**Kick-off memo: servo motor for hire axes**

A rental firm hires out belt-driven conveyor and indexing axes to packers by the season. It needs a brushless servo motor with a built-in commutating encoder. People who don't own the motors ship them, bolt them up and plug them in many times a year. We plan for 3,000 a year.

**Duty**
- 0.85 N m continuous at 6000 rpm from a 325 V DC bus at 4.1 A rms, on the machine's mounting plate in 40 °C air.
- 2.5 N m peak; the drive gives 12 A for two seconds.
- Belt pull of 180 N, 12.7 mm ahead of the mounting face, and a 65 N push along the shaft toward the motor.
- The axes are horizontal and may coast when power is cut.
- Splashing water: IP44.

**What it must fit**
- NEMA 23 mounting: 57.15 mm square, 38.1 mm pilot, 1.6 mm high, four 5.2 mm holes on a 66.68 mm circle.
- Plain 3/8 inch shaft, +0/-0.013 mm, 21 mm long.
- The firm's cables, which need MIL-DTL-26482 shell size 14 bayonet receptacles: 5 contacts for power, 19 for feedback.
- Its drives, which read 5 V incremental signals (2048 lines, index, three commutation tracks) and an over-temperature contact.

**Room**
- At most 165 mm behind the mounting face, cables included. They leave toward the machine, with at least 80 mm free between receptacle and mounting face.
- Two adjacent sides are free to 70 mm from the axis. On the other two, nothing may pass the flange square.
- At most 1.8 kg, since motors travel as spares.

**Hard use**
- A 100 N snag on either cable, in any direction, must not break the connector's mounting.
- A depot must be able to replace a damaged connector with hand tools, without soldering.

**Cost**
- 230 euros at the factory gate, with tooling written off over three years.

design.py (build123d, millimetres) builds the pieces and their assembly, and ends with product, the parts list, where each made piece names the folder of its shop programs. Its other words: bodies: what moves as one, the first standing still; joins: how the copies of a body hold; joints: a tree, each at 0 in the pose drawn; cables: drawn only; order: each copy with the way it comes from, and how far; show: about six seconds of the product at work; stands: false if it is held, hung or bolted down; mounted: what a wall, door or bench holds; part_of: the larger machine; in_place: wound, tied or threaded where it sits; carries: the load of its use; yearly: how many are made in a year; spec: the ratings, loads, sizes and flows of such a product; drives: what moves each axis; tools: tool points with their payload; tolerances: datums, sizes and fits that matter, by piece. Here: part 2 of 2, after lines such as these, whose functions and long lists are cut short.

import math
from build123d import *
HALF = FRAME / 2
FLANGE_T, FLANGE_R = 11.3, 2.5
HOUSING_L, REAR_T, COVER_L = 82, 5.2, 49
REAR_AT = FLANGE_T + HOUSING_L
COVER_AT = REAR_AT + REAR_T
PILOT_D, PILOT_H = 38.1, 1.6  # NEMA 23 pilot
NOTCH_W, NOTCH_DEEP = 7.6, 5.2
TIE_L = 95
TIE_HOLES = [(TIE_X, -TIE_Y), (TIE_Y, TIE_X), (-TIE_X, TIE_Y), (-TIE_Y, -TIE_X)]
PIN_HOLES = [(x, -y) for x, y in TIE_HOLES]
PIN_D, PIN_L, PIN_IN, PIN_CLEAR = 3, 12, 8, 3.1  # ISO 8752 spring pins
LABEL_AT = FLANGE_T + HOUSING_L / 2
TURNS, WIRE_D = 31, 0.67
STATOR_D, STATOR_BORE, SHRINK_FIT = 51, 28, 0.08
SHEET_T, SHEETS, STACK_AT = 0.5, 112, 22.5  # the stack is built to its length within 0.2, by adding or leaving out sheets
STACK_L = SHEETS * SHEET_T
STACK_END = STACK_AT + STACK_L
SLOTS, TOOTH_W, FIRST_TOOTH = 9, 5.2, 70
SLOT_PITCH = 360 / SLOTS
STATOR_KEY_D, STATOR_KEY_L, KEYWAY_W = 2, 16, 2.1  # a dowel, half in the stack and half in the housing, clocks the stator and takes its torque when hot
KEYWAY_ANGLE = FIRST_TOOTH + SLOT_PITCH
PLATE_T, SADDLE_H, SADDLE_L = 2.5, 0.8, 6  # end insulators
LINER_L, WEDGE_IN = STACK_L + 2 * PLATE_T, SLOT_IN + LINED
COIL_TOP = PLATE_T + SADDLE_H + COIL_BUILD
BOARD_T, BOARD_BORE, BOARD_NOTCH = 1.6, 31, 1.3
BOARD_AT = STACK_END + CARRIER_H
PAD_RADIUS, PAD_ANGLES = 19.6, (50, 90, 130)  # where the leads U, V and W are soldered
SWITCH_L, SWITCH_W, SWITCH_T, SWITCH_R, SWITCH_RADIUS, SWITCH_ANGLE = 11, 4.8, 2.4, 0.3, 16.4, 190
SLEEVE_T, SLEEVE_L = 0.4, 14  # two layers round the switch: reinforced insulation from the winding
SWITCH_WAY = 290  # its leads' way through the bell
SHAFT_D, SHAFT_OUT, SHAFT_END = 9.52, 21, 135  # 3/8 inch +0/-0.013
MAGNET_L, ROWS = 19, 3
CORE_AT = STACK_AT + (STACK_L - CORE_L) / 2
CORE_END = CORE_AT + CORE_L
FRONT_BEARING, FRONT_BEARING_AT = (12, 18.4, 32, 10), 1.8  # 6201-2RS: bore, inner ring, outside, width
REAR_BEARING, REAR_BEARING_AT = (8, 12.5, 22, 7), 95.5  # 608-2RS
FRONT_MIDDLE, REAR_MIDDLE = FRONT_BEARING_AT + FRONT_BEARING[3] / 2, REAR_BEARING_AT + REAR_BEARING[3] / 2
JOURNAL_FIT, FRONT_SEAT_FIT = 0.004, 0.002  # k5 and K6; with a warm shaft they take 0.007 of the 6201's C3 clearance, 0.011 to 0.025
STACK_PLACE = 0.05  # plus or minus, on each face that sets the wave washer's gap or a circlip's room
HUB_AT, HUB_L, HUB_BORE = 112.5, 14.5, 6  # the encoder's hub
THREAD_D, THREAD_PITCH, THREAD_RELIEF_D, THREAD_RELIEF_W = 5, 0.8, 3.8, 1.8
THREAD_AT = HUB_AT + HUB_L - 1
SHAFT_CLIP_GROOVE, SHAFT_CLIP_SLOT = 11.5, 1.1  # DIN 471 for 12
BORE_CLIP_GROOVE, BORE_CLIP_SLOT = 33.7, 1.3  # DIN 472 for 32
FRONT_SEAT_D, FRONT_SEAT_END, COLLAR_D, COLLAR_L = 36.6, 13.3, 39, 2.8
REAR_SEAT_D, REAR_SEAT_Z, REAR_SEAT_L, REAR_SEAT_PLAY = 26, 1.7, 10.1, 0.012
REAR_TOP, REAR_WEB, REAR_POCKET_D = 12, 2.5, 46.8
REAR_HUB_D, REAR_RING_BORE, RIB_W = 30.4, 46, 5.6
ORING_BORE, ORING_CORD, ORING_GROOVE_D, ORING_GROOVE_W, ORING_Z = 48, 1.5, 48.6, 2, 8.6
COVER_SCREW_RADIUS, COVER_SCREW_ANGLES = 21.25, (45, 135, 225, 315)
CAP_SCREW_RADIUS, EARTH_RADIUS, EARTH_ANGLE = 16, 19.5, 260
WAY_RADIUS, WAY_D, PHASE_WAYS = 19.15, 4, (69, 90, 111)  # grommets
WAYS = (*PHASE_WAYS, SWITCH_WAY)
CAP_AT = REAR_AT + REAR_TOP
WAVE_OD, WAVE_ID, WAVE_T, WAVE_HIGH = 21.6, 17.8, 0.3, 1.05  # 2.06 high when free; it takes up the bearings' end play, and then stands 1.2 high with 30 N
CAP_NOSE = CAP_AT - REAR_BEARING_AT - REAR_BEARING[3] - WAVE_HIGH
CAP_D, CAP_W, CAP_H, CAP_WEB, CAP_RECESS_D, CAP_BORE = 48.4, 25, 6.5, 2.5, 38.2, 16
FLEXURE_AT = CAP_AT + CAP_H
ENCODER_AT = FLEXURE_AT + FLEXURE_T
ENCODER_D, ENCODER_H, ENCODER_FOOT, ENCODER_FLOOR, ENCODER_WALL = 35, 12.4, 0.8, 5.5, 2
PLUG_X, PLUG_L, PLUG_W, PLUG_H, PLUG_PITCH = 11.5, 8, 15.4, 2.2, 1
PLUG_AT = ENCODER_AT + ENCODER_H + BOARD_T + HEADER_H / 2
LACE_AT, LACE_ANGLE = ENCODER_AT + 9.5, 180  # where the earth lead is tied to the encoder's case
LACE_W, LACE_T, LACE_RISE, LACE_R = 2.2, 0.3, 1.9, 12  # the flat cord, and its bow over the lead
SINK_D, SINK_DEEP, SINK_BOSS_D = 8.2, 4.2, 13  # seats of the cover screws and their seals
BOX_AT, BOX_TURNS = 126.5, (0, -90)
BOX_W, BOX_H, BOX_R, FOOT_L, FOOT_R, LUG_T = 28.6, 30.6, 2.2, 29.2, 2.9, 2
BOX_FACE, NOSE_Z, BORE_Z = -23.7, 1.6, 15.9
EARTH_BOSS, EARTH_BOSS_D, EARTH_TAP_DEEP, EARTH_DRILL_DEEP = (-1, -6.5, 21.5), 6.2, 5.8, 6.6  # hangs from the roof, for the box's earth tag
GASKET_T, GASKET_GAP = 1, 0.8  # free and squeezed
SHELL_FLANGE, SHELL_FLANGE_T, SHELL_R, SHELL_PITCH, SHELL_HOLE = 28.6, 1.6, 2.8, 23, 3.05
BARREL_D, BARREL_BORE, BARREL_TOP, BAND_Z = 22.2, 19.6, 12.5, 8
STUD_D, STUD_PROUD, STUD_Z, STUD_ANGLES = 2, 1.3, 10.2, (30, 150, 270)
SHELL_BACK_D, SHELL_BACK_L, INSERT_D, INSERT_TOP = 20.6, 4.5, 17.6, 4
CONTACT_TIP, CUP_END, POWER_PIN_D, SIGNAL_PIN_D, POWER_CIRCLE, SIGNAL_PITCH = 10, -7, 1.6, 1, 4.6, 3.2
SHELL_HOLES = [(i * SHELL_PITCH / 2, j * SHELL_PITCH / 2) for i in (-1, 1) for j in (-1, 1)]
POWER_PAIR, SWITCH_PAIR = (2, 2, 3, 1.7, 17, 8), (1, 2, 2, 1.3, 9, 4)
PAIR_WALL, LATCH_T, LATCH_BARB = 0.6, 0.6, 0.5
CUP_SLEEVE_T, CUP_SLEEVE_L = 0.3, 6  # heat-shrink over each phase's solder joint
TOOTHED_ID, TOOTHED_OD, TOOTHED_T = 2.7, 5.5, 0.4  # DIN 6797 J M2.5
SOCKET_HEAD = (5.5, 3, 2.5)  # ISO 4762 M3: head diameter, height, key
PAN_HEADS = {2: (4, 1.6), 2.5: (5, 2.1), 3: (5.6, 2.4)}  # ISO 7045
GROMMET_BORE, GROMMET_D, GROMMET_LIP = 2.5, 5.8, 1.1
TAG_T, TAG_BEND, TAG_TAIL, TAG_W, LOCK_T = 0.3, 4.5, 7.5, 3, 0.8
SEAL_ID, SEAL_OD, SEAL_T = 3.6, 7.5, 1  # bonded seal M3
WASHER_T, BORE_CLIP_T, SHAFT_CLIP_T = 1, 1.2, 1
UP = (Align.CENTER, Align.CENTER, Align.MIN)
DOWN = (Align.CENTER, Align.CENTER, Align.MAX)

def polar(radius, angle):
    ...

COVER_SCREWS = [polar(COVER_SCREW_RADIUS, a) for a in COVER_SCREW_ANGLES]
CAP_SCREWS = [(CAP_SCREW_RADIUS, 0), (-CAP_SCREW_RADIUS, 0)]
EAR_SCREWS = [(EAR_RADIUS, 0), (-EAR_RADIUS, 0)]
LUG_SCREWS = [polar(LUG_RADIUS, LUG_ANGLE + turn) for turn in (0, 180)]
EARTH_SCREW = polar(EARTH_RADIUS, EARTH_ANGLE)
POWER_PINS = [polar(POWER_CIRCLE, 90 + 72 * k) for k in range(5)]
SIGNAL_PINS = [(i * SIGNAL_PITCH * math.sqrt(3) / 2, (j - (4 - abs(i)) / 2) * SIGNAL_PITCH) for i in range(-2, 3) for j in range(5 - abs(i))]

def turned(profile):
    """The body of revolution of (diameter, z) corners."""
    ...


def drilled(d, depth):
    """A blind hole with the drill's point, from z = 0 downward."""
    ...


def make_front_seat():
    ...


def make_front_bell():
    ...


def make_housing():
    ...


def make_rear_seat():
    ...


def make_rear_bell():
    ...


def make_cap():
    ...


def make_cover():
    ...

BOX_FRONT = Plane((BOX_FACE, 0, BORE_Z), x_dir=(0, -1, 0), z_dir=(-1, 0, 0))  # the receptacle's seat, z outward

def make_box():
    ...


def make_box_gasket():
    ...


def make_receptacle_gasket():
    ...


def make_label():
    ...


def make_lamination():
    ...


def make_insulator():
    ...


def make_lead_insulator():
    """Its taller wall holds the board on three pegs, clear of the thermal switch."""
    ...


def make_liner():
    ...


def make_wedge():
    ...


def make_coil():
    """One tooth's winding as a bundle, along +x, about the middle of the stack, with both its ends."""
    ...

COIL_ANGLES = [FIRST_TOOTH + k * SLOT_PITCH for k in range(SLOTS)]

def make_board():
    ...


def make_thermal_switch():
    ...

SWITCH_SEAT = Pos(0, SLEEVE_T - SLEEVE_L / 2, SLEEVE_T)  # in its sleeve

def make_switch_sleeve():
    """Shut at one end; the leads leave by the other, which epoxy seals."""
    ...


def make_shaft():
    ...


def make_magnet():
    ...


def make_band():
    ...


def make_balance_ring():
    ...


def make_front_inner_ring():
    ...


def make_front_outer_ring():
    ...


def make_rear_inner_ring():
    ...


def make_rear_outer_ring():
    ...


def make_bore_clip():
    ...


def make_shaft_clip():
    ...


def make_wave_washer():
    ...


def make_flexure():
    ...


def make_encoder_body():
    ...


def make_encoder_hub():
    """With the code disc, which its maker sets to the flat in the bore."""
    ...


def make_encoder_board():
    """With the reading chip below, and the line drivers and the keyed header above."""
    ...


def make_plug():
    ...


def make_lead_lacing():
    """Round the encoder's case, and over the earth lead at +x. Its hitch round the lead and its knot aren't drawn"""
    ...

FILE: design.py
# ---- Latching pairs: the socket stands on z = 0, and the plug enters it from above

def pair_ways(sizes):
    rows, columns, pitch, *_ = sizes
    return [((i - (rows - 1) / 2) * pitch, (j - (columns - 1) / 2) * pitch) for i in range(rows) for j in range(columns)]


def pair_sizes(sizes):
    """The housings' two widths, and how deep the plug enters."""
    rows, columns, pitch, *_ = sizes
    return rows * pitch + 2 * PAIR_WALL, columns * pitch + 2 * PAIR_WALL, 2 * pitch


def pair_nose(sizes):
    """One corner is cut off as a key."""
    rows, columns, pitch, _, length, _ = sizes
    with BuildPart() as nose:
        with BuildSketch(Plane.XY.offset(length)) as plan:
            Rectangle(rows * pitch, columns * pitch)
            chamfer(plan.vertices().sort_by_distance((-pitch, -pitch, 0))[0], pitch / 3)
        extrude(amount=-pair_sizes(sizes)[2])
    return nose.part


def pair_socket(sizes):
    """The crimped contacts aren't drawn"""
    (wide, deep, enters), (_, _, pitch, hole, length, _) = pair_sizes(sizes), sizes
    with BuildPart() as socket:
        Box(wide, deep, length, align=UP)
        add(pair_nose(sizes), mode=Mode.SUBTRACT)
        with Locations(*pair_ways(sizes)):
            Cylinder(hole / 2, pitch / 2, align=UP, mode=Mode.SUBTRACT)
        with BuildSketch(Plane.YZ):
            Polygon((deep / 2, length - enters / 2), (deep / 2 + LATCH_BARB, length - enters / 2), (deep / 2, length - enters / 2 + 3 * LATCH_BARB), align=None)  # catch
        extrude(amount=pitch / 3, both=True)
    return socket.part


def pair_plug(sizes):
    (wide, deep, enters), (_, _, pitch, hole, length, outside) = pair_sizes(sizes), sizes
    wall, arm, top, hook = deep / 2, deep / 2 + LATCH_BARB, length + outside, length - enters / 2
    with BuildPart() as plug:
        add(pair_nose(sizes))
        with Locations((0, 0, length)):
            Box(wide, deep, outside, align=UP)
        with Locations(*[(x, y, top) for x, y in pair_ways(sizes)]):
            Cylinder(hole / 2, pitch / 2, align=DOWN, mode=Mode.SUBTRACT)
        with BuildSketch(Plane.YZ):
            Polygon((wall, top), (wall, top - 1), (arm, top - 1), (arm, hook), (wall, hook), (arm, hook - 3 * LATCH_BARB), (arm + LATCH_T, hook - 3 * LATCH_BARB), (arm + LATCH_T, top), align=None)  # latch
        extrude(amount=pitch / 3, both=True)
    return plug.part


def make_power_socket():
    return pair_socket(POWER_PAIR)


def make_power_plug():
    return pair_plug(POWER_PAIR)


def make_switch_socket():
    return pair_socket(SWITCH_PAIR)


def make_switch_plug():
    return pair_plug(SWITCH_PAIR)


# ---- Receptacles

def shell(banded):
    with BuildPart() as body:
        with BuildSketch():
            RectangleRounded(SHELL_FLANGE, SHELL_FLANGE, SHELL_R)
            with Locations(*SHELL_HOLES):
                Circle(SHELL_HOLE / 2, mode=Mode.SUBTRACT)
        extrude(amount=SHELL_FLANGE_T)
        Cylinder(BARREL_D / 2, BARREL_TOP, align=UP)
        chamfer(body.edges().group_by(Axis.Z)[-1], 0.3)
        Cylinder(SHELL_BACK_D / 2, SHELL_BACK_L, align=DOWN)
        Hole(INSERT_D / 2)
        with BuildSketch(Plane.XY.offset(INSERT_TOP)):
            Circle(BARREL_BORE / 2)
            for angle, width in ((90, 3.2), (195, 1.6), (235, 1.6), (305, 1.6), (345, 1.6)):  # master keyway and four minor ones
                with Locations(Rot(0, 0, angle) * Pos(BARREL_BORE / 2, 0)):
                    Rectangle(1.2, width)
        extrude(amount=BARREL_TOP, mode=Mode.SUBTRACT)
        if banded:
            add(turned([(BARREL_D - 0.3, BAND_Z), (BARREL_D + 1, BAND_Z - 0.4), (BARREL_D + 1, BAND_Z + 0.4)]), mode=Mode.SUBTRACT)
        with Locations(*STUD_SEATS):
            Cylinder(STUD_D / 2, 1, align=UP, mode=Mode.SUBTRACT)
    return body.part


STUD_SEATS = [Rot(0, 0, a) * Pos(BARREL_D / 2 - 0.7, 0, STUD_Z) * Rot(0, 90, 0) for a in STUD_ANGLES]


def make_power_shell():
    return shell(banded=True)


def make_feedback_shell():
    return shell(banded=False)


def make_stud():
    with BuildPart() as stud:
        Cylinder(STUD_D / 2, STUD_PROUD + 0.7, align=UP)
        fillet(stud.edges().group_by(Axis.Z)[-1], 0.3)
        with Locations((0, 0, STUD_PROUD + 0.7)):
            add(drilled(0.7, 0.2), mode=Mode.SUBTRACT)
    return stud.part


def insert(pins, d):
    with BuildPart() as body:
        with BuildSketch(Plane.XY.offset(-SHELL_BACK_L)):
            Circle(INSERT_D / 2)
            with Locations(*pins):
                Circle(d / 2 + 0.35, mode=Mode.SUBTRACT)
        extrude(amount=SHELL_BACK_L + INSERT_TOP)
    return body.part


def contact(d):
    """A round-nosed pin in front, a solder cup behind."""
    with BuildPart() as pin:
        add(turned([(0, CONTACT_TIP), (0, CUP_END + 2), (d + 0.2, CUP_END + 2), (d + 0.2, CUP_END), (d + 0.7, CUP_END), (d + 0.7, INSERT_TOP), (d, INSERT_TOP), (d, CONTACT_TIP)]))
        fillet(pin.edges().filter_by(GeomType.CIRCLE).sort_by(Axis.Z)[-1], 0.4 * d)
    return pin.part


def make_power_insert():
    return insert(POWER_PINS, POWER_PIN_D)


def make_feedback_insert():
    return insert(SIGNAL_PINS, SIGNAL_PIN_D)


def make_power_contact():
    return contact(POWER_PIN_D)


def make_feedback_contact():
    return contact(SIGNAL_PIN_D)


def make_cup_sleeve():
    cup = POWER_PIN_D + 0.7
    with BuildPart() as sleeve:
        Cylinder(cup / 2 + CUP_SLEEVE_T, CUP_SLEEVE_L, align=DOWN)
        Hole(cup / 2)
    return sleeve.part


# ---- Small bought parts

def shank(d, length):
    return turned([(0, 0), (0, -length), (0.76 * d, -length), (d, 0.12 * d - length), (d, 0)])


def socket_screw(length):
    across, high, key = SOCKET_HEAD
    with BuildPart() as screw:
        Cylinder(across / 2, high, align=UP)
        chamfer(screw.edges().group_by(Axis.Z)[-1], 0.25)
        with BuildSketch(Plane.XY.offset(high)):
            RegularPolygon(key / 2, 6, major_radius=False)
        extrude(amount=-0.55 * high, mode=Mode.SUBTRACT)
        add(shank(3, length))
    return screw.part


def pan_screw(d, length):
    across, high = PAN_HEADS[d]
    with BuildPart() as screw:
        Cylinder(across / 2, high, align=UP)
        fillet(screw.edges().group_by(Axis.Z)[-1], 0.55 * high)
        with BuildSketch(Plane.XY.offset(high)):
            Rectangle(0.55 * across, 0.13 * across)
            Rectangle(0.13 * across, 0.55 * across)
        extrude(amount=-0.6 * high, mode=Mode.SUBTRACT)
        add(shank(d, length))
    return screw.part


def make_tie_screw():
    return socket_screw(TIE_L)


def make_cover_screw():
    return socket_screw(45)


def make_cap_screw():
    return pan_screw(3, 8)


def make_box_screw():
    return pan_screw(2.5, 6)


def make_receptacle_screw():
    return pan_screw(2.5, 8)


def make_ear_screw():
    return pan_screw(2.5, 5)


def make_lug_screw():
    return pan_screw(2, 4)


def make_earth_screw():
    return pan_screw(3, 6)


def make_washer():
    with BuildPart() as washer:
        Cylinder(10 / 2, WASHER_T, align=UP)  # ISO 7089 M5
        Hole(5.3 / 2)
    return washer.part


def make_nut():
    with BuildPart() as nut:
        with BuildSketch():
            RegularPolygon(8 / 2, 6, major_radius=False)  # ISO 7040 M5
        extrude(amount=6.2)
        add(turned([(THREAD_D, 0), (8, 0), (9.4, 0.5), (9.4, 4.2), (8, 4.7), (7.5, 4.7), (7.5, 5.6), (6.4, 6.2), (THREAD_D, 6.2)]), mode=Mode.INTERSECT)
    return nut.part


def make_lock_washer():
    with BuildPart() as washer:
        Cylinder(6.2 / 2, LOCK_T, align=UP)  # DIN 127 B M3, pressed flat
        Hole(3.1 / 2)
        Box(4, 0.3, 2 * LOCK_T, align=(Align.MIN, Align.CENTER, Align.CENTER), mode=Mode.SUBTRACT)
    return washer.part


def make_toothed_washer():
    with BuildPart() as washer:
        with BuildSketch():
            Circle(TOOTHED_OD / 2)
            Circle(TOOTHED_ID / 2, mode=Mode.SUBTRACT)
            with PolarLocations(TOOTHED_ID / 2, 6):
                Rectangle(1.2, 0.5, mode=Mode.SUBTRACT)
        extrude(amount=TOOTHED_T)
    return washer.part


def make_tag():
    with BuildPart() as tag:
        with BuildSketch():
            Circle(5.5 / 2)
            Rectangle(TAG_BEND + TAG_T / 2, TAG_W, align=(Align.MIN, Align.CENTER))
            Circle(3.2 / 2, mode=Mode.SUBTRACT)
        extrude(amount=TAG_T)
        with BuildSketch(Plane.YZ.offset(TAG_BEND - TAG_T / 2)):
            Rectangle(TAG_W, TAG_TAIL - TAG_W / 2, align=(Align.CENTER, Align.MIN))
            with Locations((0, TAG_TAIL - TAG_W / 2)):
                Circle(TAG_W / 2)
                Circle(1.4 / 2, mode=Mode.SUBTRACT)
        extrude(amount=TAG_T)
    return tag.part


def make_spring_pin():
    with BuildPart() as pin:
        Cylinder(PIN_D / 2, PIN_L, align=UP)
        chamfer(pin.edges().filter_by(GeomType.CIRCLE), 0.2)
        Hole(0.3 * PIN_D)
        Box(PIN_D, 0.2, PIN_L, align=(Align.MIN, Align.CENTER, Align.MIN), mode=Mode.SUBTRACT)
    return pin.part


def make_stator_key():
    with BuildPart() as key:
        Cylinder(STATOR_KEY_D / 2, STATOR_KEY_L, align=UP)  # ISO 2338
        chamfer(key.edges().filter_by(GeomType.CIRCLE), 0.2)
    return key.part


def make_screw_seal():
    with BuildPart() as seal:
        Cylinder(SEAL_OD / 2, SEAL_T, align=UP)
        Hole(SEAL_ID / 2)
    return seal.part


def make_grommet():
    with BuildPart() as grommet:
        with Locations((0, 0, GROMMET_LIP / 2), (0, 0, -REAR_WEB - GROMMET_LIP / 2)):
            Cylinder(GROMMET_D / 2, GROMMET_LIP)
        fillet(grommet.edges().filter_by(GeomType.CIRCLE), 0.4 * GROMMET_LIP)
        Cylinder(WAY_D / 2, REAR_WEB, align=DOWN)
        Hole(GROMMET_BORE / 2)
    return grommet.part


def make_o_ring():
    with BuildPart() as ring:
        Torus((ORING_BORE + ORING_CORD) / 2, ORING_CORD / 2)
    return ring.part


# ---- Places in the product

def station(x, turn=0, at=(0, 0)):
    """On the axis at x, z pointing rearward; shifted to at, then turned."""
    return Plane((x, 0, HALF), x_dir=(0, 1, 0), z_dir=(1, 0, 0)).location * Pos(*at) * Rot(0, 0, turn)


FLIP = Rot(180, 0, 0)
SLOT_ANGLES = [a + SLOT_PITCH / 2 for a in COIL_ANGLES]
BOXES = [Pos(BOX_AT, 0, HALF) * Rot(turn, 0, 0) * Pos(0, 0, HALF + GASKET_GAP) for turn in BOX_TURNS]
POWER, FEEDBACK = RECEPTACLES = [box * BOX_FRONT.location * Pos(0, 0, GASKET_GAP) for box in BOXES]
SQUEEZE = (GASKET_T - GASKET_GAP) / 2
BELL_TAG, BOX_TAG = TAGS = station(CAP_AT, EARTH_ANGLE + 90, EARTH_SCREW), BOXES[0] * Pos(*EARTH_BOSS) * FLIP
SWITCH_PLACE = station(STACK_END + COIL_TOP, SWITCH_ANGLE, polar(SWITCH_RADIUS, SWITCH_ANGLE))
POWER_JOINT, SWITCH_JOINT = BOXES[0] * Pos(3.2, 0.6, -4), BOXES[1] * Pos(-4.5, 0, -1)  # each pair stands in its box on its leads
PHASE_PINS, EARTH_PIN = [POWER_PINS[k] for k in (0, 2, 3)], POWER_PINS[4]  # the phases take the three pins furthest from the box's walls

if __name__ == "__main__":
    lamination, liner, wedge, coil, magnet = make_lamination(), make_liner(), make_wedge(), make_coil(), make_magnet()
    box, box_gasket, receptacle_gasket, balance_ring, stud = make_box(), make_box_gasket(), make_receptacle_gasket(), make_balance_ring(), make_stud()
    power_contact, feedback_contact, spring_pin, grommet = make_power_contact(), make_feedback_contact(), make_spring_pin(), make_grommet()
    tie_screw, cover_screw, cap_screw, box_screw, ear_screw, lug_screw = make_tie_screw(), make_cover_screw(), make_cap_screw(), make_box_screw(), make_ear_screw(), make_lug_screw()
    receptacle_screw, screw_seal, toothed_washer, cup_sleeve = make_receptacle_screw(), make_screw_seal(), make_toothed_washer(), make_cup_sleeve()
    tag, lock_washer, earth_screw = make_tag(), make_lock_washer(), make_earth_screw()
    assembly = Compound(children=[
        station(0) * make_front_bell(),  # Front end bell-1
        station(0) * make_front_seat(),  # Front bearing seat-1
        station(FLANGE_T) * make_housing(),  # Stator housing-1
        station(STACK_END - STATOR_KEY_L, 0, polar(STATOR_D / 2, KEYWAY_ANGLE)) * make_stator_key(),  # Stator key-1
        station(REAR_AT) * make_rear_bell(),  # Rear end bell-1
        station(REAR_AT) * make_rear_seat(),  # Rear bearing seat-1
        *[station(x, 0, p) * spring_pin for x in (FLANGE_T + PIN_IN - PIN_L, REAR_AT - PIN_IN) for p in PIN_HOLES],  # Spring pin
        *[station(NOTCH_DEEP, 0, p) * FLIP * tie_screw for p in TIE_HOLES],  # Tie screw
        *[station(STACK_AT + k * SHEET_T, SLOT_ANGLES[0]) * lamination for k in range(SHEETS)],  # Stator lamination
        station(STACK_AT, SLOT_ANGLES[0]) * FLIP * make_insulator(),  # End insulator-1
        station(STACK_END, SLOT_ANGLES[0]) * make_lead_insulator(),  # Lead end insulator-1
        *[station(STACK_AT - PLATE_T, a) * liner for a in SLOT_ANGLES],  # Slot liner
        *[station(STACK_AT + STACK_L / 2, a) * Pos(WEDGE_IN, 0) * Rot(0, 90, 0) * wedge for a in SLOT_ANGLES],  # Slot wedge
        *[station(STACK_AT + STACK_L / 2, a) * coil for a in COIL_ANGLES],  # Coil
        SWITCH_PLACE * make_switch_sleeve(),  # Switch sleeve-1
        SWITCH_PLACE * SWITCH_SEAT * make_thermal_switch(),  # Thermal switch-1
        station(BOARD_AT) * make_board(),  # Connection board-1
        station(0) * make_shaft(),  # Shaft-1
        *[station(CORE_AT + row * MAGNET_L) * magnet for row in range(ROWS)],  # Magnet
        station(CORE_AT) * make_band(),  # Rotor band-1
        station(CORE_AT) * FLIP * balance_ring,  # Balance ring-1
        station(CORE_END) * balance_ring,  # Balance ring-2
        station(FRONT_BEARING_AT) * make_front_inner_ring(),  # Front bearing inner-1
        station(FRONT_BEARING_AT) * make_front_outer_ring(),  # Front bearing outer-1
        station(REAR_BEARING_AT) * make_rear_inner_ring(),  # Rear bearing inner-1
        station(REAR_BEARING_AT) * make_rear_outer_ring(),  # Rear bearing outer-1
        station(FRONT_BEARING_AT - SHAFT_CLIP_T) * make_shaft_clip(),  # Shaft circlip-1
        station(FRONT_BEARING_AT - BORE_CLIP_T) * make_bore_clip(),  # Bore circlip-1
        station(REAR_BEARING_AT + REAR_BEARING[3]) * make_wave_washer(),  # Wave washer-1
        station(CAP_AT) * make_cap(),  # Bearing cap-1
        *[station(CAP_AT + CAP_WEB, 0, p) * cap_screw for p in CAP_SCREWS],  # Cap screw
        *[station(COVER_AT, 0, polar(WAY_RADIUS, a)) * grommet for a in WAYS],  # Grommet
        *[place * tag for place in TAGS],  # Earth tag
        *[place * Pos(0, 0, TAG_T) * lock_washer for place in TAGS],  # Lock washer
        *[place * Pos(0, 0, TAG_T + LOCK_T) * earth_screw for place in TAGS],  # Earth screw
        station(FLEXURE_AT) * make_flexure(),  # Encoder flexure-1
        *[station(FLEXURE_AT, 0, p) * FLIP * lug_screw for p in LUG_SCREWS],  # Encoder screw
        *[station(ENCODER_AT, 0, p) * ear_screw for p in EAR_SCREWS],  # Flexure screw
        station(ENCODER_AT) * make_encoder_body(),  # Encoder body-1
        station(HUB_AT) * make_encoder_hub(),  # Encoder hub-1
        station(ENCODER_AT + ENCODER_H) * make_encoder_board(),  # Encoder board-1
        station(PLUG_AT, 0, (PLUG_X, 0)) * make_plug(),  # Encoder plug-1
        station(LACE_AT, LACE_ANGLE) * make_lead_lacing(),  # Lead lacing-1
        station(HUB_AT + HUB_L) * make_washer(),  # Hub washer-1
        station(HUB_AT + HUB_L + WASHER_T) * make_nut(),  # Hub nut-1
        station(REAR_AT + ORING_Z) * make_o_ring(),  # Cover O-ring-1
        station(COVER_AT) * make_cover(),  # Rear cover-1
        *[station(COVER_AT + COVER_L - SINK_DEEP, 0, p) * screw_seal for p in COVER_SCREWS],  # Screw seal
        *[station(COVER_AT + COVER_L - SINK_DEEP + SEAL_T, 0, p) * cover_screw for p in COVER_SCREWS],  # Cover screw
        *[place * Pos(0, 0, SQUEEZE - GASKET_T) * box_gasket for place in BOXES],  # Box gasket
        *[place * box for place in BOXES],  # Connector box

        *[place * Pos(x, y, LUG_T) * box_screw for place in BOXES for x, y in SHELL_HOLES],  # Box screw
        *[place * Pos(0, 0, SQUEEZE - GASKET_T) * receptacle_gasket for place in RECEPTACLES],  # Receptacle gasket
        POWER * make_power_shell(),  # Power receptacle shell-1
        POWER * make_power_insert(),  # Power receptacle insert-1
        *[POWER * Pos(*p) * power_contact for p in POWER_PINS],  # Power receptacle contact
        *[POWER * seat * stud for seat in STUD_SEATS],  # Power receptacle stud
        *[POWER * Pos(*p, -SHELL_BACK_L) * cup_sleeve for p in PHASE_PINS],  # Cup sleeve
        POWER_JOINT * make_power_socket(),  # Power socket-1
        POWER_JOINT * make_power_plug(),  # Power plug-1
        SWITCH_JOINT * make_switch_socket(),  # Switch socket-1
        SWITCH_JOINT * make_switch_plug(),  # Switch plug-1
        FEEDBACK * make_feedback_shell(),  # Feedback receptacle shell-1
        FEEDBACK * make_feedback_insert(),  # Feedback receptacle insert-1
        *[FEEDBACK * Pos(*p) * feedback_contact for p in SIGNAL_PINS],  # Feedback receptacle contact
        *[FEEDBACK * seat * stud for seat in STUD_SEATS],  # Feedback receptacle stud
        *[place * Pos(x, y, SHELL_FLANGE_T) * toothed_washer for place in RECEPTACLES for x, y in SHELL_HOLES],  # Toothed washer
        *[place * Pos(x, y, SHELL_FLANGE_T + TOOTHED_T) * receptacle_screw for place in RECEPTACLES for x, y in SHELL_HOLES],  # Receptacle screw
        Plane((LABEL_AT, HALF, HALF), x_dir=(1, 0, 0), z_dir=(0, 1, 0)).location * make_label(),  # Label-1
    ])


def copies(piece, count):
    return [f"{piece}-{k + 1}" for k in range(count)]


def made(folder, material, finish, **more):
    return {"folder": folder, "material": material, "finish": finish, **more}


def unit(name, material, finish, grams, **more):
    return {"bought": name, "material": material, "finish": finish, "grams": grams, **more}


def tapped(d, pitch, start, end):
    return {"male": False, "d": d, "pitch": pitch, "from": list(start), "to": list(end)}


def sized(d, z, under, over):
    """The band of a diameter on a piece's axis."""
    return {"at": [d / 2, 0, z], "size": [under, over]}


def placed(radius, z):
    """A face whose station is held close."""
    return {"at": [radius, 0, z], "place": STACK_PLACE}


def way(place, *direction):
    """A point of a cable at a place's origin, heading as given in that place's axes."""
    ahead = (place * Pos(*direction)).position - place.position
    return ["stator", [round(v, 2) for v in place.position], [round(v, 3) for v in ahead.normalized()]]


def ring_way(x, radius, angle, outward=0, around=0, rearward=0):
    return way(station(x, angle, polar(radius, angle)), outward, around, rearward)


def cup(receptacle, pin):
    return way(receptacle * Pos(*pin, CUP_END), 0, 0, 1)


def socket_way(joint, sizes, k):
    return way(joint * Pos(*pair_ways(sizes)[k]), 0, 0, 1)


def phase_lead(pad, hole, k):
    """From its pad on the board, through a grommet, past the encoder and up into the power socket."""
    turn = (hole > pad) - (hole < pad)
    start = ring_way(BOARD_AT + BOARD_T + 0.8 * abs(turn), PAD_RADIUS, pad, 0, turn, 1 - abs(turn))
    return [start, ring_way(COVER_AT - REAR_WEB, WAY_RADIUS, hole, rearward=1), ring_way(BOX_AT - 6, WAY_RADIUS, hole, rearward=1), socket_way(POWER_JOINT, POWER_PAIR, k)]


def tag_eye(place, side):
    return place * Pos(TAG_BEND + side * (TAG_T + LEAD_D) / 2, 0, TAG_TAIL - TAG_W / 2)


def earth_lead(k):
    """From the bell's tag round the encoder's case, under the lacing that keeps it off the hub nut, and up into the power socket."""
    hug = ENCODER_D / 2 + 1
    return [way(tag_eye(BELL_TAG, 1), 0, 0, 1), *[ring_way(LACE_AT - 2.5, hug, angle, 0, -1) for angle in (250, 215)], ring_way(LACE_AT, hug, LACE_ANGLE, 0, -1, 0.5),
            ring_way(BOX_AT, hug, 135, 0, -1, 0.3), ring_way(BOX_AT + 3, hug, 108, 0.1, -1, 0.6), socket_way(POWER_JOINT, POWER_PAIR, k)]


def plug_lead(joint, sizes, k, bow, receptacle, pin):
    """From the plug in a bow to a solder cup; drawn straight, it lets the plug hang out of the box's foot."""
    top = joint * Pos(*pair_ways(sizes)[k], sizes[4] + sizes[5])
    return [way(top, 0, 0, 1), way(top * Pos(-bow, 0, bow), -1, 0, 0), way(receptacle * Pos(*pin, CUP_END - 2), 0, 0, 1), cup(receptacle, pin)]


def bonding_lead():
    """From the box's tag, under its screw, to the earth pin's cup."""
    x, y, z = EARTH_BOSS
    return [way(tag_eye(BOX_TAG, -1), 0, 0, 1), way(BOXES[0] * Pos(x - 1, y + 1, z - 11), -1, 0.2, 0), way(POWER * Pos(EARTH_PIN[0], EARTH_PIN[1] - 1, CUP_END - 4), 0, 0.4, 1), cup(POWER, EARTH_PIN)]


def encoder_lead(k, pin):
    """From the plug through the window, with a bow of slack in the feedback box."""
    side = (k - (len(SIGNALS) - 1) / 2) * PLUG_PITCH
    return [way(station(PLUG_AT, 0, (PLUG_X + PLUG_L, side)), 1, 0, 0), way(BOXES[1] * Pos(PLUG_AT - BOX_AT, -side, 1), 0, 0, 1), way(BOXES[1] * Pos(8, -0.75 * side, BORE_Z), 0, 0, 1),
            way(BOXES[1] * Pos(2, 1.8 - 0.6 * side, BORE_Z + 7 + 0.4 * pin[1]), -1, 0, 0), way(BOXES[1] * Pos(-14, -0.9 * pin[0], BORE_Z + pin[1]), -1, 0, 0), cup(FEEDBACK, pin)]


def switch_lead(k):
    """Out of the switch's sleeve, through the board's bore, where it is laced and varnished fast, through a grommet, round the encoder and into the switch socket."""
    side, bore, hug = (k - 0.5) * SLEEVED_D, BOARD_BORE / 2 - SLEEVED_D - 0.3, ENCODER_D / 2 + 1
    return [way(SWITCH_PLACE * SWITCH_SEAT * Pos(side, SWITCH_L, SWITCH_T / 2), 0, 1, 0), way(SWITCH_PLACE * Pos(side, SLEEVE_L / 2, SLEEVE_T + SWITCH_T / 2), 0, 1, 0),
            ring_way(BOARD_AT - 1.9, bore + 3.2 + side, SWITCH_ANGLE + 44, -0.45, 1), ring_way(BOARD_AT + 0.8, bore + side, SWITCH_WAY - 37, 0, 1, 0.7),
            ring_way(BOARD_AT + BOARD_T + 0.8, bore + 2.2 + side, SWITCH_WAY - 13, 0.7, 1), ring_way(COVER_AT - REAR_WEB - 0.2, WAY_RADIUS + side, SWITCH_WAY, rearward=1),
            ring_way(CAP_AT + 3, WAY_RADIUS + side, SWITCH_WAY, rearward=1), ring_way(ENCODER_AT + 5 - side, hug, COVER_SCREW_ANGLES[3], 0, 1, 0.5),
            ring_way(BOX_AT - 5 - side, hug + 1, 342, 0.4, 1, 0.2), socket_way(SWITCH_JOINT, SWITCH_PAIR, k)]


# Electrics. The servo drive stands in a cabinet and is left out; it holds the fuses and the current limit, and its stop circuit cuts the three phases.
#   325 V bus, 4.1 A rms rated and 12 A for two seconds: power receptacle (13 A pins), power plug and socket (13 A), leads U, V and W of 0.8 mm2 in PTFE, connection board, nine coils in star.
#   Earth: two leads leave the earth pin's cup, each for a tag on a screw of its own: one in the power box, one through plug and socket to the rear end bell.
#     The bare joint faces bond housing, flange and cover to the bell. Each shell's conductive plating bears on its box's bare land, and toothed washers bite it.
#   5 V, 0.2 A from the drive: feedback receptacle, plug, encoder. A, B, Z, U, V and W return as RS-422 pairs.
#   Thermal switch, opens at 155 C: two PTFE leads, each in a second sleeve, then switch socket and plug, feedback receptacle and the drive's fault input, 24 V, 10 mA. There is no brake.
SIGNALS = ["red", "black", "brown", "white", "blue", "light blue", "orange", "yellow", "violet", "grey", "pink", "brown", "blue", "white"]  # supply, return, six pairs
PHASES = [("red", 3, 6.8), ("white", 1, 5.5), ("black", 0, 5.5)]  # colour, way in the power pair, bow
EARTH_WAY, EARTH_BOW, SWITCH_BOW = 2, 6.8, 3.5
LEAD_D, SIGNAL_D, SLEEVED_D = 1.5, 0.8, 1.2
ENCODER_PINS, SWITCH_PINS = [SIGNAL_PINS[k] for k in (18, 17, 16, 15, 14, 13, 11, 10, 6, 5, 4, 2, 1, 0)], [SIGNAL_PINS[12], SIGNAL_PINS[7]]
CABLES = [
    *[{"d": LEAD_D, "finish": f"{colour} plastic", "through": phase_lead(pad, hole, k)} for (colour, k, _), pad, hole in zip(PHASES, PAD_ANGLES, PHASE_WAYS)],
    *[{"d": LEAD_D, "finish": f"{colour} plastic", "through": plug_lead(POWER_JOINT, POWER_PAIR, k, bow, POWER, pin)} for (colour, k, bow), pin in zip(PHASES, PHASE_PINS)],
    *[{"d": LEAD_D, "finish": "green plastic", "through": lead} for lead in (earth_lead(EARTH_WAY), plug_lead(POWER_JOINT, POWER_PAIR, EARTH_WAY, EARTH_BOW, POWER, EARTH_PIN), bonding_lead())],
    *[{"d": SIGNAL_D, "finish": f"{colour} plastic", "through": encoder_lead(k, pin)} for k, (colour, pin) in enumerate(zip(SIGNALS, ENCODER_PINS))],
    *[{"d": SLEEVED_D, "finish": "yellow plastic", "through": switch_lead(k)} for k in range(2)],
    *[{"d": SIGNAL_D, "finish": "yellow plastic", "through": plug_lead(SWITCH_JOINT, SWITCH_PAIR, k, SWITCH_BOW, FEEDBACK, pin)} for k, pin in enumerate(SWITCH_PINS)],
]

BLACK = "#1c1c20 paint"
ENCODER = "hollow-shaft optical encoder 35, D-bore 6, 2048 lines with index and 6-pole commutation, 5 V 0.2 A, to 120 C"
POWER_UNIT = "bayonet receptacle MS3112E14-5P, 5 pins, 600 V 13 A, conductive olive drab plating"
FEEDBACK_UNIT = "bayonet receptacle MS3112E14-19P, 19 pins, 7.5 A, nickel"
FRONT_UNIT = "ball bearing 6201-2RS C3, 12 x 32 x 10, grease to 150 C"
REAR_UNIT = "ball bearing 608-2RS C3, 8 x 22 x 7, grease to 150 C"
LAMINATIONS, LINERS, WEDGES, COILS = copies("Stator lamination", SHEETS), copies("Slot liner", SLOTS), copies("Slot wedge", SLOTS), copies("Coil", SLOTS)
MAGNETS, SPRING_PINS = copies("Magnet", ROWS), copies("Spring pin", 2 * len(PIN_HOLES))
POWER_PARTS = ["Power receptacle shell-1", "Power receptacle insert-1", *copies("Power receptacle contact", len(POWER_PINS)), *copies("Power receptacle stud", 3)]
FEEDBACK_PARTS = ["Feedback receptacle shell-1", "Feedback receptacle insert-1", *copies("Feedback receptacle contact", len(SIGNAL_PINS)), *copies("Feedback receptacle stud", 3)]
INSULATORS, TOOTHED, RECEPTACLE_SCREWS = ["End insulator-1", "Lead end insulator-1"], copies("Toothed washer", 8), copies("Receptacle screw", 8)
FRONT, REAR, TOP, BELOW, SIDE = [-1, 0, 0], [1, 0, 0], [0, 0, 1], [0, 0, -1], [0, 1, 0]


def put(names, come_from, travel):
    return {"put": [names] if isinstance(names, str) else names, "from": come_from, "travel": travel}


product = {
    "name": "NEMA 23 brushless servo motor, 325 V, 0.85 N m, 6000 rpm",
    "yearly": 3000,
    "pieces": {
        "Front end bell": made("front_bell", "aluminium A380", BLACK),
        "Front bearing seat": made("front_seat", "free-cutting steel 11SMnPb30", "bright steel"),
        "Stator housing": made("housing", "aluminium 6063-T6", BLACK),
        "Rear end bell": made("rear_bell", "aluminium A380", BLACK),
        "Rear bearing seat": made("rear_seat", "free-cutting steel 11SMnPb30", "bright steel"),
        "Bearing cap": made("cap", "aluminium 6061-T6", "aluminium"),
        "Rear cover": made("cover", "aluminium A380", BLACK),
        "Connector box": made("box", "aluminium A380", BLACK),
        "Box gasket": made("box_gasket", "rubber NBR", "black rubber"),
        "Receptacle gasket": made("receptacle_gasket", "rubber NBR", "black rubber"),
        "Label": made("label", "PET", "#d8d8dc plastic"),
        "Stator lamination": made("lamination", "electrical steel M400-50A", "steel"),
        "End insulator": made("insulator", "PPS-GF40", "#b89a68 plastic"),
        "Lead end insulator": made("lead_insulator", "PPS-GF40", "#b89a68 plastic"),
        "Slot liner": made("liner", "PET", "white plastic"),
        "Slot wedge": made("wedge", "PET", "white plastic"),
        "Connection board": made("board", "FR4", "green plastic"),
        "Shaft": made("shaft", "steel C45", "bright steel", threads=[{"male": True, "d": THREAD_D, "pitch": THREAD_PITCH, "from": [0, 0, SHAFT_END], "to": [0, 0, THREAD_AT + THREAD_RELIEF_W]}]),
        "Balance ring": made("balance_ring", "brass C360", "brass"),
        "Encoder flexure": made("flexure", "stainless spring steel 301", "stainless steel", flexible=True),
        "Coil": unit(f"enamelled copper magnet wire {WIRE_D}, class 200, 4.6 m, wound on the tooth in {TURNS} turns", "copper", "copper", 14.5),  # only the wire is bought; the turns are drawn as one bundle
        "Magnet": unit("radially oriented sintered NdFeB ring N38SH, 26.6 x 21.08 x 19, nickel plated, supplied unmagnetised", "neodymium", "nickel", 29.5),
        "Rotor band": unit("aramid banding cord in epoxy, wound 0.2 thick", "aramid fibre", "#c9a83a plastic", 1.3),  # only the cord is bought; it is drawn as a sleeve
        "Thermal switch": unit("miniature thermal switch in an insulating case 11 x 4.8 x 2.4, opens at 155 C, 250 V 2 A", "PPS", "white plastic", 0.4),
        "Switch sleeve": unit("two-layer insulating cap of polyimide, 2 x 0.2 wall, 14 long, 4 kV, 200 C", "polyimide", "#c9822a plastic", 0.15),
        "Front bearing inner": unit(FRONT_UNIT, "bearing steel", "bright steel", 10),
        "Front bearing outer": unit(FRONT_UNIT, "bearing steel", "bright steel", 27),
        "Rear bearing inner": unit(REAR_UNIT, "bearing steel", "bright steel", 3.5),
        "Rear bearing outer": unit(REAR_UNIT, "bearing steel", "bright steel", 8.5),
        "Shaft circlip": unit("shaft circlip DIN 471 12 x 1, groove 11.5 x 1.1", "spring steel", "blackened spring steel", 0.5),
        "Bore circlip": unit("bore circlip DIN 472 32 x 1.2, groove 33.7 x 1.3", "spring steel", "blackened spring steel", 2.28),
        "Wave washer": unit("wave spring washer for bearing 608, 21.6 x 17.8 x 0.3, 30 N", "spring steel", "bright steel", 0.28, flexible=True),
        "Spring pin": unit("slotted spring pin ISO 8752 3 x 12, heavy duty, 6.32 kN", "spring steel", "oiled spring steel", 0.4, flexible=True),
        "Grommet": unit("silicone grommet for a 4 mm hole, 4 x 2.5, 2.5 mm panel, 200 C", "silicone", "#b5452f rubber", 0.1, flexible=True),
        "Earth tag": unit("solder tag M3, tail bent up 90 deg", "brass, tinned", "tinned", 0.1),
        "Lock washer": unit("spring lock washer M3, DIN 127 B, 3.1 x 6.2 x 0.8", "zinc steel", "zinc steel", 0.11),
        "Encoder body": unit(ENCODER, "aluminium", "black plastic", 17, threads=[tapped(2, 0.4, (*p, 0), (*p, ENCODER_FLOOR - 0.5)) for p in LUG_SCREWS]),
        "Encoder hub": unit(ENCODER, "stainless steel", "stainless steel", 7),
        "Encoder board": unit(ENCODER, "glass-epoxy board", "green plastic", 4),
        "Encoder plug": unit("keyed crimp plug, 15 ways at 1 mm, friction lock, 1 A", "PA66", "white plastic", 0.4),
        "Lead lacing": unit(f"flat braided aramid lacing cord {LACE_W} x {LACE_T}, 260 C, 200 long", "aramid fibre", "white plastic", 0.1, flexible=True),
        "Power socket": unit("keyed in-line crimp socket, 2 x 2 ways at 3 mm, 600 V 13 A, 125 C", "PA66 V0", "black plastic", 1.3),
        "Power plug": unit("keyed latching crimp plug, 2 x 2 ways at 3 mm, 600 V 13 A, 125 C", "PA66 V0", "black plastic", 1),
        "Switch socket": unit("keyed in-line crimp socket, 2 ways at 2 mm, 2 A, 125 C", "PA66 V0", "white plastic", 0.2),
        "Switch plug": unit("keyed latching crimp plug, 2 ways at 2 mm, 2 A, 125 C", "PA66 V0", "white plastic", 0.15),
        "Cup sleeve": unit("heat-shrink tube 3.2, 6 long, 600 V, 135 C", "polyolefin", "black plastic", 0.02),
        "Toothed washer": unit("toothed lock washer M2.5, DIN 6797 J, 2.7 x 5.5 x 0.4", "spring steel", "blackened spring steel", 0.05),
        "Power receptacle shell": unit(POWER_UNIT, "aluminium", "#4a4034 plating", 6.2),
        "Power receptacle insert": unit(POWER_UNIT, "rubber CR", "black rubber", 2.7),
        "Power receptacle contact": unit(POWER_UNIT, "copper alloy", "gold", 0.45),
        "Power receptacle stud": unit(POWER_UNIT, "stainless steel", "stainless steel", 0.05),
        "Feedback receptacle shell": unit(FEEDBACK_UNIT, "aluminium", "nickel", 6.2),
        "Feedback receptacle insert": unit(FEEDBACK_UNIT, "rubber CR", "black rubber", 2.4),
        "Feedback receptacle contact": unit(FEEDBACK_UNIT, "copper alloy", "gold", 0.23),
        "Feedback receptacle stud": unit(FEEDBACK_UNIT, "stainless steel", "stainless steel", 0.05),
        "Screw seal": unit("bonded seal M3, 3.6 x 7.5 x 1, nitrile", "zinc steel", "zinc steel", 0.22),
        "Cover O-ring": {"bought": "ORING 48x1.5", "material": "rubber FKM"},
        # Every screw that has no lock washer is set with medium threadlocker, which isn't drawn
        "Tie screw": unit("long socket head cap screw M3 x 95, class 12.9, thread 18 long", "alloy steel", "blackened steel", 5.6,
                          threads=[{"male": True, "d": 3, "pitch": 0.5, "from": [0, 0, 18 - TIE_L], "to": [0, 0, -TIE_L]}]),
        "Cover screw": {"bought": "ISO4762 M3x45", "finish": "blackened steel"},
        "Cap screw": {"bought": "ISO7045 M3x8"},  # low heads, which the encoder's screws pass as it is turned in its slots
        "Box screw": {"bought": "ISO7045 M2.5x6", "finish": "blackened steel"},
        "Receptacle screw": {"bought": "ISO7045 M2.5x8", "finish": "blackened steel"},
        "Flexure screw": {"bought": "ISO7045 M2.5x5"},
        "Encoder screw": {"bought": "ISO7045 M2x4"},
        "Earth screw": {"bought": "ISO7045 M3x6"},
        "Stator key": {"bought": "ISO2338 2x16"},
        "Hub washer": {"bought": "ISO7089 M5"},
        "Hub nut": {"bought": "ISO7040 M5"},
    },
    "bodies": {
        "stator": ["Front end bell-1"],
        "rotor": ["Shaft-1", *MAGNETS, "Rotor band-1", *copies("Balance ring", 2), "Front bearing inner-1", "Rear bearing inner-1", "Shaft circlip-1", "Encoder hub-1", "Hub washer-1", "Hub nut-1"],
    },
    "joins": [
        # The bells are die-cast round the knurled blanks of their seats, which are bored afterwards
        ["Front bearing seat-1", "Front end bell-1", "overmould"],
        ["Rear bearing seat-1", "Rear end bell-1", "overmould"],
        *[[a, b, "glue"] for a, b in zip(LAMINATIONS, LAMINATIONS[1:])],  # bonding varnish on the strip
        *[[sheet, "Stator housing-1", "press"] for sheet in LAMINATIONS],  # shrunk into the heated housing with retaining compound
        ["Stator key-1", "Stator housing-1", "glue"],
        *[[pin, "Stator housing-1", "press"] for pin in SPRING_PINS],
        ["End insulator-1", LAMINATIONS[0], "glue"],  # the impregnating varnish bonds insulators, liners, coils and wedges
        ["Lead end insulator-1", LAMINATIONS[-1], "glue"],
        *[[liner, coil, "glue"] for liner, coil in zip(LINERS, COILS)],
        *[[wedge, coil, "glue"] for wedge, coil in zip(WEDGES, COILS)],
        *[[coil, insulator, "tie"] for coil in COILS for insulator in INSULATORS],
        *[[coil, "Connection board-1", "solder"] for coil in COILS],
        ["Thermal switch-1", "Switch sleeve-1", "glue"],
        ["Switch sleeve-1", COILS[COIL_ANGLES.index(SWITCH_ANGLE)], "glue"],
        # Magnet and balance rings: elastic one-part silicone adhesive, neutral-curing (addition cure), for 200 C, oven-cured at 130 C before banding. The core grows with heat and the magnets don't, so no hard or cold-cured glue is allowed.
        # The core's beds are filled before the magnets slide on: their thicker layer carries the torque and follows the core as it shrinks.
        *[[magnet, "Shaft-1", "glue"] for magnet in MAGNETS],
        *[["Rotor band-1", magnet, "glue"] for magnet in MAGNETS],
        *[[ring, "Shaft-1", "glue"] for ring in copies("Balance ring", 2)],
        *[[ring, "Shaft-1", "press"] for ring in ("Front bearing inner-1", "Rear bearing inner-1")],
        ["Front bearing outer-1", "Front bearing seat-1", "press"],  # home on the shoulder, with medium bearing retainer for 150 C, which takes out the circlip's end play
        ["Shaft circlip-1", "Shaft-1", "snap"],
        ["Bore circlip-1", "Front bearing seat-1", "snap"],
        ["Encoder plug-1", "Encoder board-1", "press"],
        ["Lead lacing-1", "Encoder body-1", "tie"],
        ["Power plug-1", "Power socket-1", "snap"],
        ["Switch plug-1", "Switch socket-1", "snap"],
        *[[sleeve, f"Power receptacle contact-{POWER_PINS.index(pin) + 1}", "press"] for sleeve, pin in zip(copies("Cup sleeve", 3), PHASE_PINS)],  # shrunk on
        ["Label-1", "Stator housing-1", "glue"],
    ],
    "tolerances": {
        "Shaft": {"features": [
            sized(SHAFT_D, -SHAFT_OUT / 2, -0.008, 0.005),  # 3/8 inch +0/-0.013
            sized(FRONT_BEARING[0] + JOURNAL_FIT, FRONT_MIDDLE, -0.003, 0.005), sized(REAR_BEARING[0] + JOURNAL_FIT, REAR_MIDDLE, -0.003, 0.003),  # k5
            placed(SHAFT_CLIP_GROOVE / 2 + 0.1, FRONT_BEARING_AT - SHAFT_CLIP_SLOT), placed(REAR_BEARING[0] / 2 + 1, REAR_BEARING_AT)]},
        "Front bearing seat": {"features": [
            sized(FRONT_BEARING[2] - FRONT_SEAT_FIT, FRONT_MIDDLE, -0.011, 0.005),  # K6
            sized(PILOT_D, -PILOT_H / 2, -0.05, 0),  # NEMA 23 pilot
            placed(BORE_CLIP_GROOVE / 2 - 0.4, FRONT_BEARING_AT - BORE_CLIP_SLOT), placed(COLLAR_D / 2 - 0.2, 0)]},
        "Rear bearing seat": {"features": [sized(REAR_BEARING[2] + REAR_SEAT_PLAY, REAR_MIDDLE - REAR_AT, -0.005, 0.008)]},  # G6
        "Front end bell": {"features": [placed(HALF - 2, 0)]},
        "Stator housing": {"features": [placed(HALF - 1, HOUSING_L)]},
        "Rear end bell": {"features": [placed(REAR_RING_BORE / 2 + 1, REAR_TOP)]},
        "Bearing cap": {"features": [placed(WAVE_ID / 2, -CAP_NOSE)]},
    },
    "joints": [{"name": "shaft", "type": "hinge", "on": "stator", "moves": "rotor", "at": [0, 0, HALF], "axis": [1, 0, 0]}],
    "drives": [{"joint": "shaft", "by": [COILS[0], MAGNETS[1]], "rated": 0.85, "peak": 2.5, "speed": 36000, "brake": False}],  # all nine coils act on all the magnets
    "tools": [{"on": "Shaft-1", "at": [-12.7, 0, HALF], "payload_kg": 18}],
    "cables": CABLES,
    "order": [
        {"group": "sleeved switch", "steps": [{"put": ["Switch sleeve-1"]}, put("Thermal switch-1", [round(v, 3) for v in (SWITCH_PLACE * Pos(0, 1)).position - SWITCH_PLACE.position], 20)]},
        {"group": "wound stator", "steps": [
            {"put": LAMINATIONS[:1]},
            *[put(sheet, REAR, 10) for sheet in LAMINATIONS[1:]],
            put(LINERS, REAR, 65), put("End insulator-1", FRONT, 15), put("Lead end insulator-1", REAR, 15),
            {"put": COILS, "in_place": "wound"},
            put(WEDGES, REAR, 70), put("@sleeved switch", REAR, 15), put("Connection board-1", REAR, 15)]},
        {"group": "front bell", "steps": [{"put": ["Front bearing seat-1"]}, put("Front end bell-1", REAR, 20)]},
        {"group": "rear bell", "steps": [{"put": ["Rear bearing seat-1"]}, put("Rear end bell-1", REAR, 20), put(copies("Grommet", len(WAYS)), REAR, 15)]},
        {"group": "rotor", "steps": [
            {"put": ["Shaft-1"]}, put("Balance ring-1", FRONT, 50),
            *[put(magnet, REAR, 115) for magnet in MAGNETS],
            put("Balance ring-2", REAR, 60), {"put": ["Rotor band-1"], "in_place": "wound"},  # then it is balanced, and magnetised in a fixture that takes the shaft by its flat
            put(["Front bearing inner-1", "Front bearing outer-1"], FRONT, 40), put("Shaft circlip-1", FRONT, 30),
            put(["Rear bearing inner-1", "Rear bearing outer-1"], REAR, 45)]},
        {"group": "encoder", "steps": [
            {"put": ["Encoder body-1", "Encoder hub-1", "Encoder board-1"]}, put("Encoder flexure-1", FRONT, 10), put(copies("Encoder screw", 2), FRONT, 10)]},
        # Each box is wired and tested on the bench, with its plugs hanging out of its foot
        {"group": "power receptacle", "steps": [{"put": POWER_PARTS}, put(copies("Cup sleeve", 3), REAR, 10)]},
        {"group": "power box", "steps": [
            {"put": ["Connector box-1"]}, put("Receptacle gasket-1", FRONT, 15), put("@power receptacle", FRONT, 20), put(TOOTHED[:4], FRONT, 15), put(RECEPTACLE_SCREWS[:4], FRONT, 25),
            put("Earth tag-2", BELOW, 30), put("Lock washer-2", BELOW, 30), put("Earth screw-2", BELOW, 35)]},
        {"group": "feedback box", "steps": [
            {"put": ["Connector box-2"]}, put("Receptacle gasket-2", FRONT, 15), put(FEEDBACK_PARTS, FRONT, 20), put(TOOTHED[4:], FRONT, 15), put(RECEPTACLE_SCREWS[4:], FRONT, 25)]},
        {"put": ["Stator housing-1"]},
        put("Stator key-1", REAR, 35), put("@wound stator", REAR, 90),
        put(SPRING_PINS[:4], FRONT, 12), put(SPRING_PINS[4:], REAR, 12),
        put("@front bell", FRONT, 20), put("@rear bell", REAR, 20), put(copies("Tie screw", 4), FRONT, 105),
        put("@rotor", FRONT, 140), put("Bore circlip-1", FRONT, 30),
        put("Wave washer-1", REAR, 35), put("Bearing cap-1", REAR, 35), put(copies("Cap screw", 2), REAR, 35),
        put("Earth tag-1", REAR, 30), put("Lock washer-1", REAR, 30), put("Earth screw-1", REAR, 35),
        put("@encoder", REAR, 30), put("Hub washer-1", REAR, 10), put("Hub nut-1", REAR, 10),
        put(copies("Flexure screw", 2), REAR, 30),  # tightened once the encoder is turned in the slots so that track U matches the back voltage
        {"put": ["Lead lacing-1"], "in_place": "tied"},
        put("Cover O-ring-1", REAR, 40), put("Rear cover-1", REAR, 50), put(copies("Screw seal", 4), REAR, 10), put(copies("Cover screw", 4), REAR, 55),
        put("Box gasket-1", TOP, 10), put("Power socket-1", TOP, 10), put("Power plug-1", TOP, 10), put("@power box", TOP, 30), put(copies("Box screw", 8)[:4], TOP, 40),
        put("Box gasket-2", SIDE, 10), put("Encoder plug-1", SIDE, 25), put("Switch socket-1", SIDE, 10), put("Switch plug-1", SIDE, 10), put("@feedback box", SIDE, 20), put(copies("Box screw", 8)[4:], SIDE, 40),
        put("Label-1", SIDE, 10),
    ],
    "show": [{"move": {"shaft": 90}, "seconds": 1}, {"move": {"shaft": -180}, "seconds": 1.5}, {"move": {"shaft": 1440}, "seconds": 2.5, "steady": True}, {"move": {"shaft": 1800}, "seconds": 1}],
    "stands": False,
    "mounted": ["Front end bell-1"],
    "part_of": "servo axis of a machine",
    "carries": [{"on": ["Shaft-1"], "newtons": 180}],
    "spec": {
        "size": [168.5, 88.6, 88.6],
        "grams": 1600,
        "volts": 325, "watts": 530,  # the drive's DC bus; rated torque at top speed, on a mounting plate in air of 40 C
        "ip": 44,
        "mates": [["Front end bell-1", "NEMA 23"]],
        "loads": [{"on": "Shaft-1", "newtons": 180, "way": [0, 0, -1], "at": [-12.7, 0, HALF]}, {"on": "Shaft-1", "newtons": 65, "way": [1, 0, 0], "at": [-SHAFT_OUT, 0, HALF]},
                  {"joint": "shaft", "newton_metres": 2.5}],
    },
}
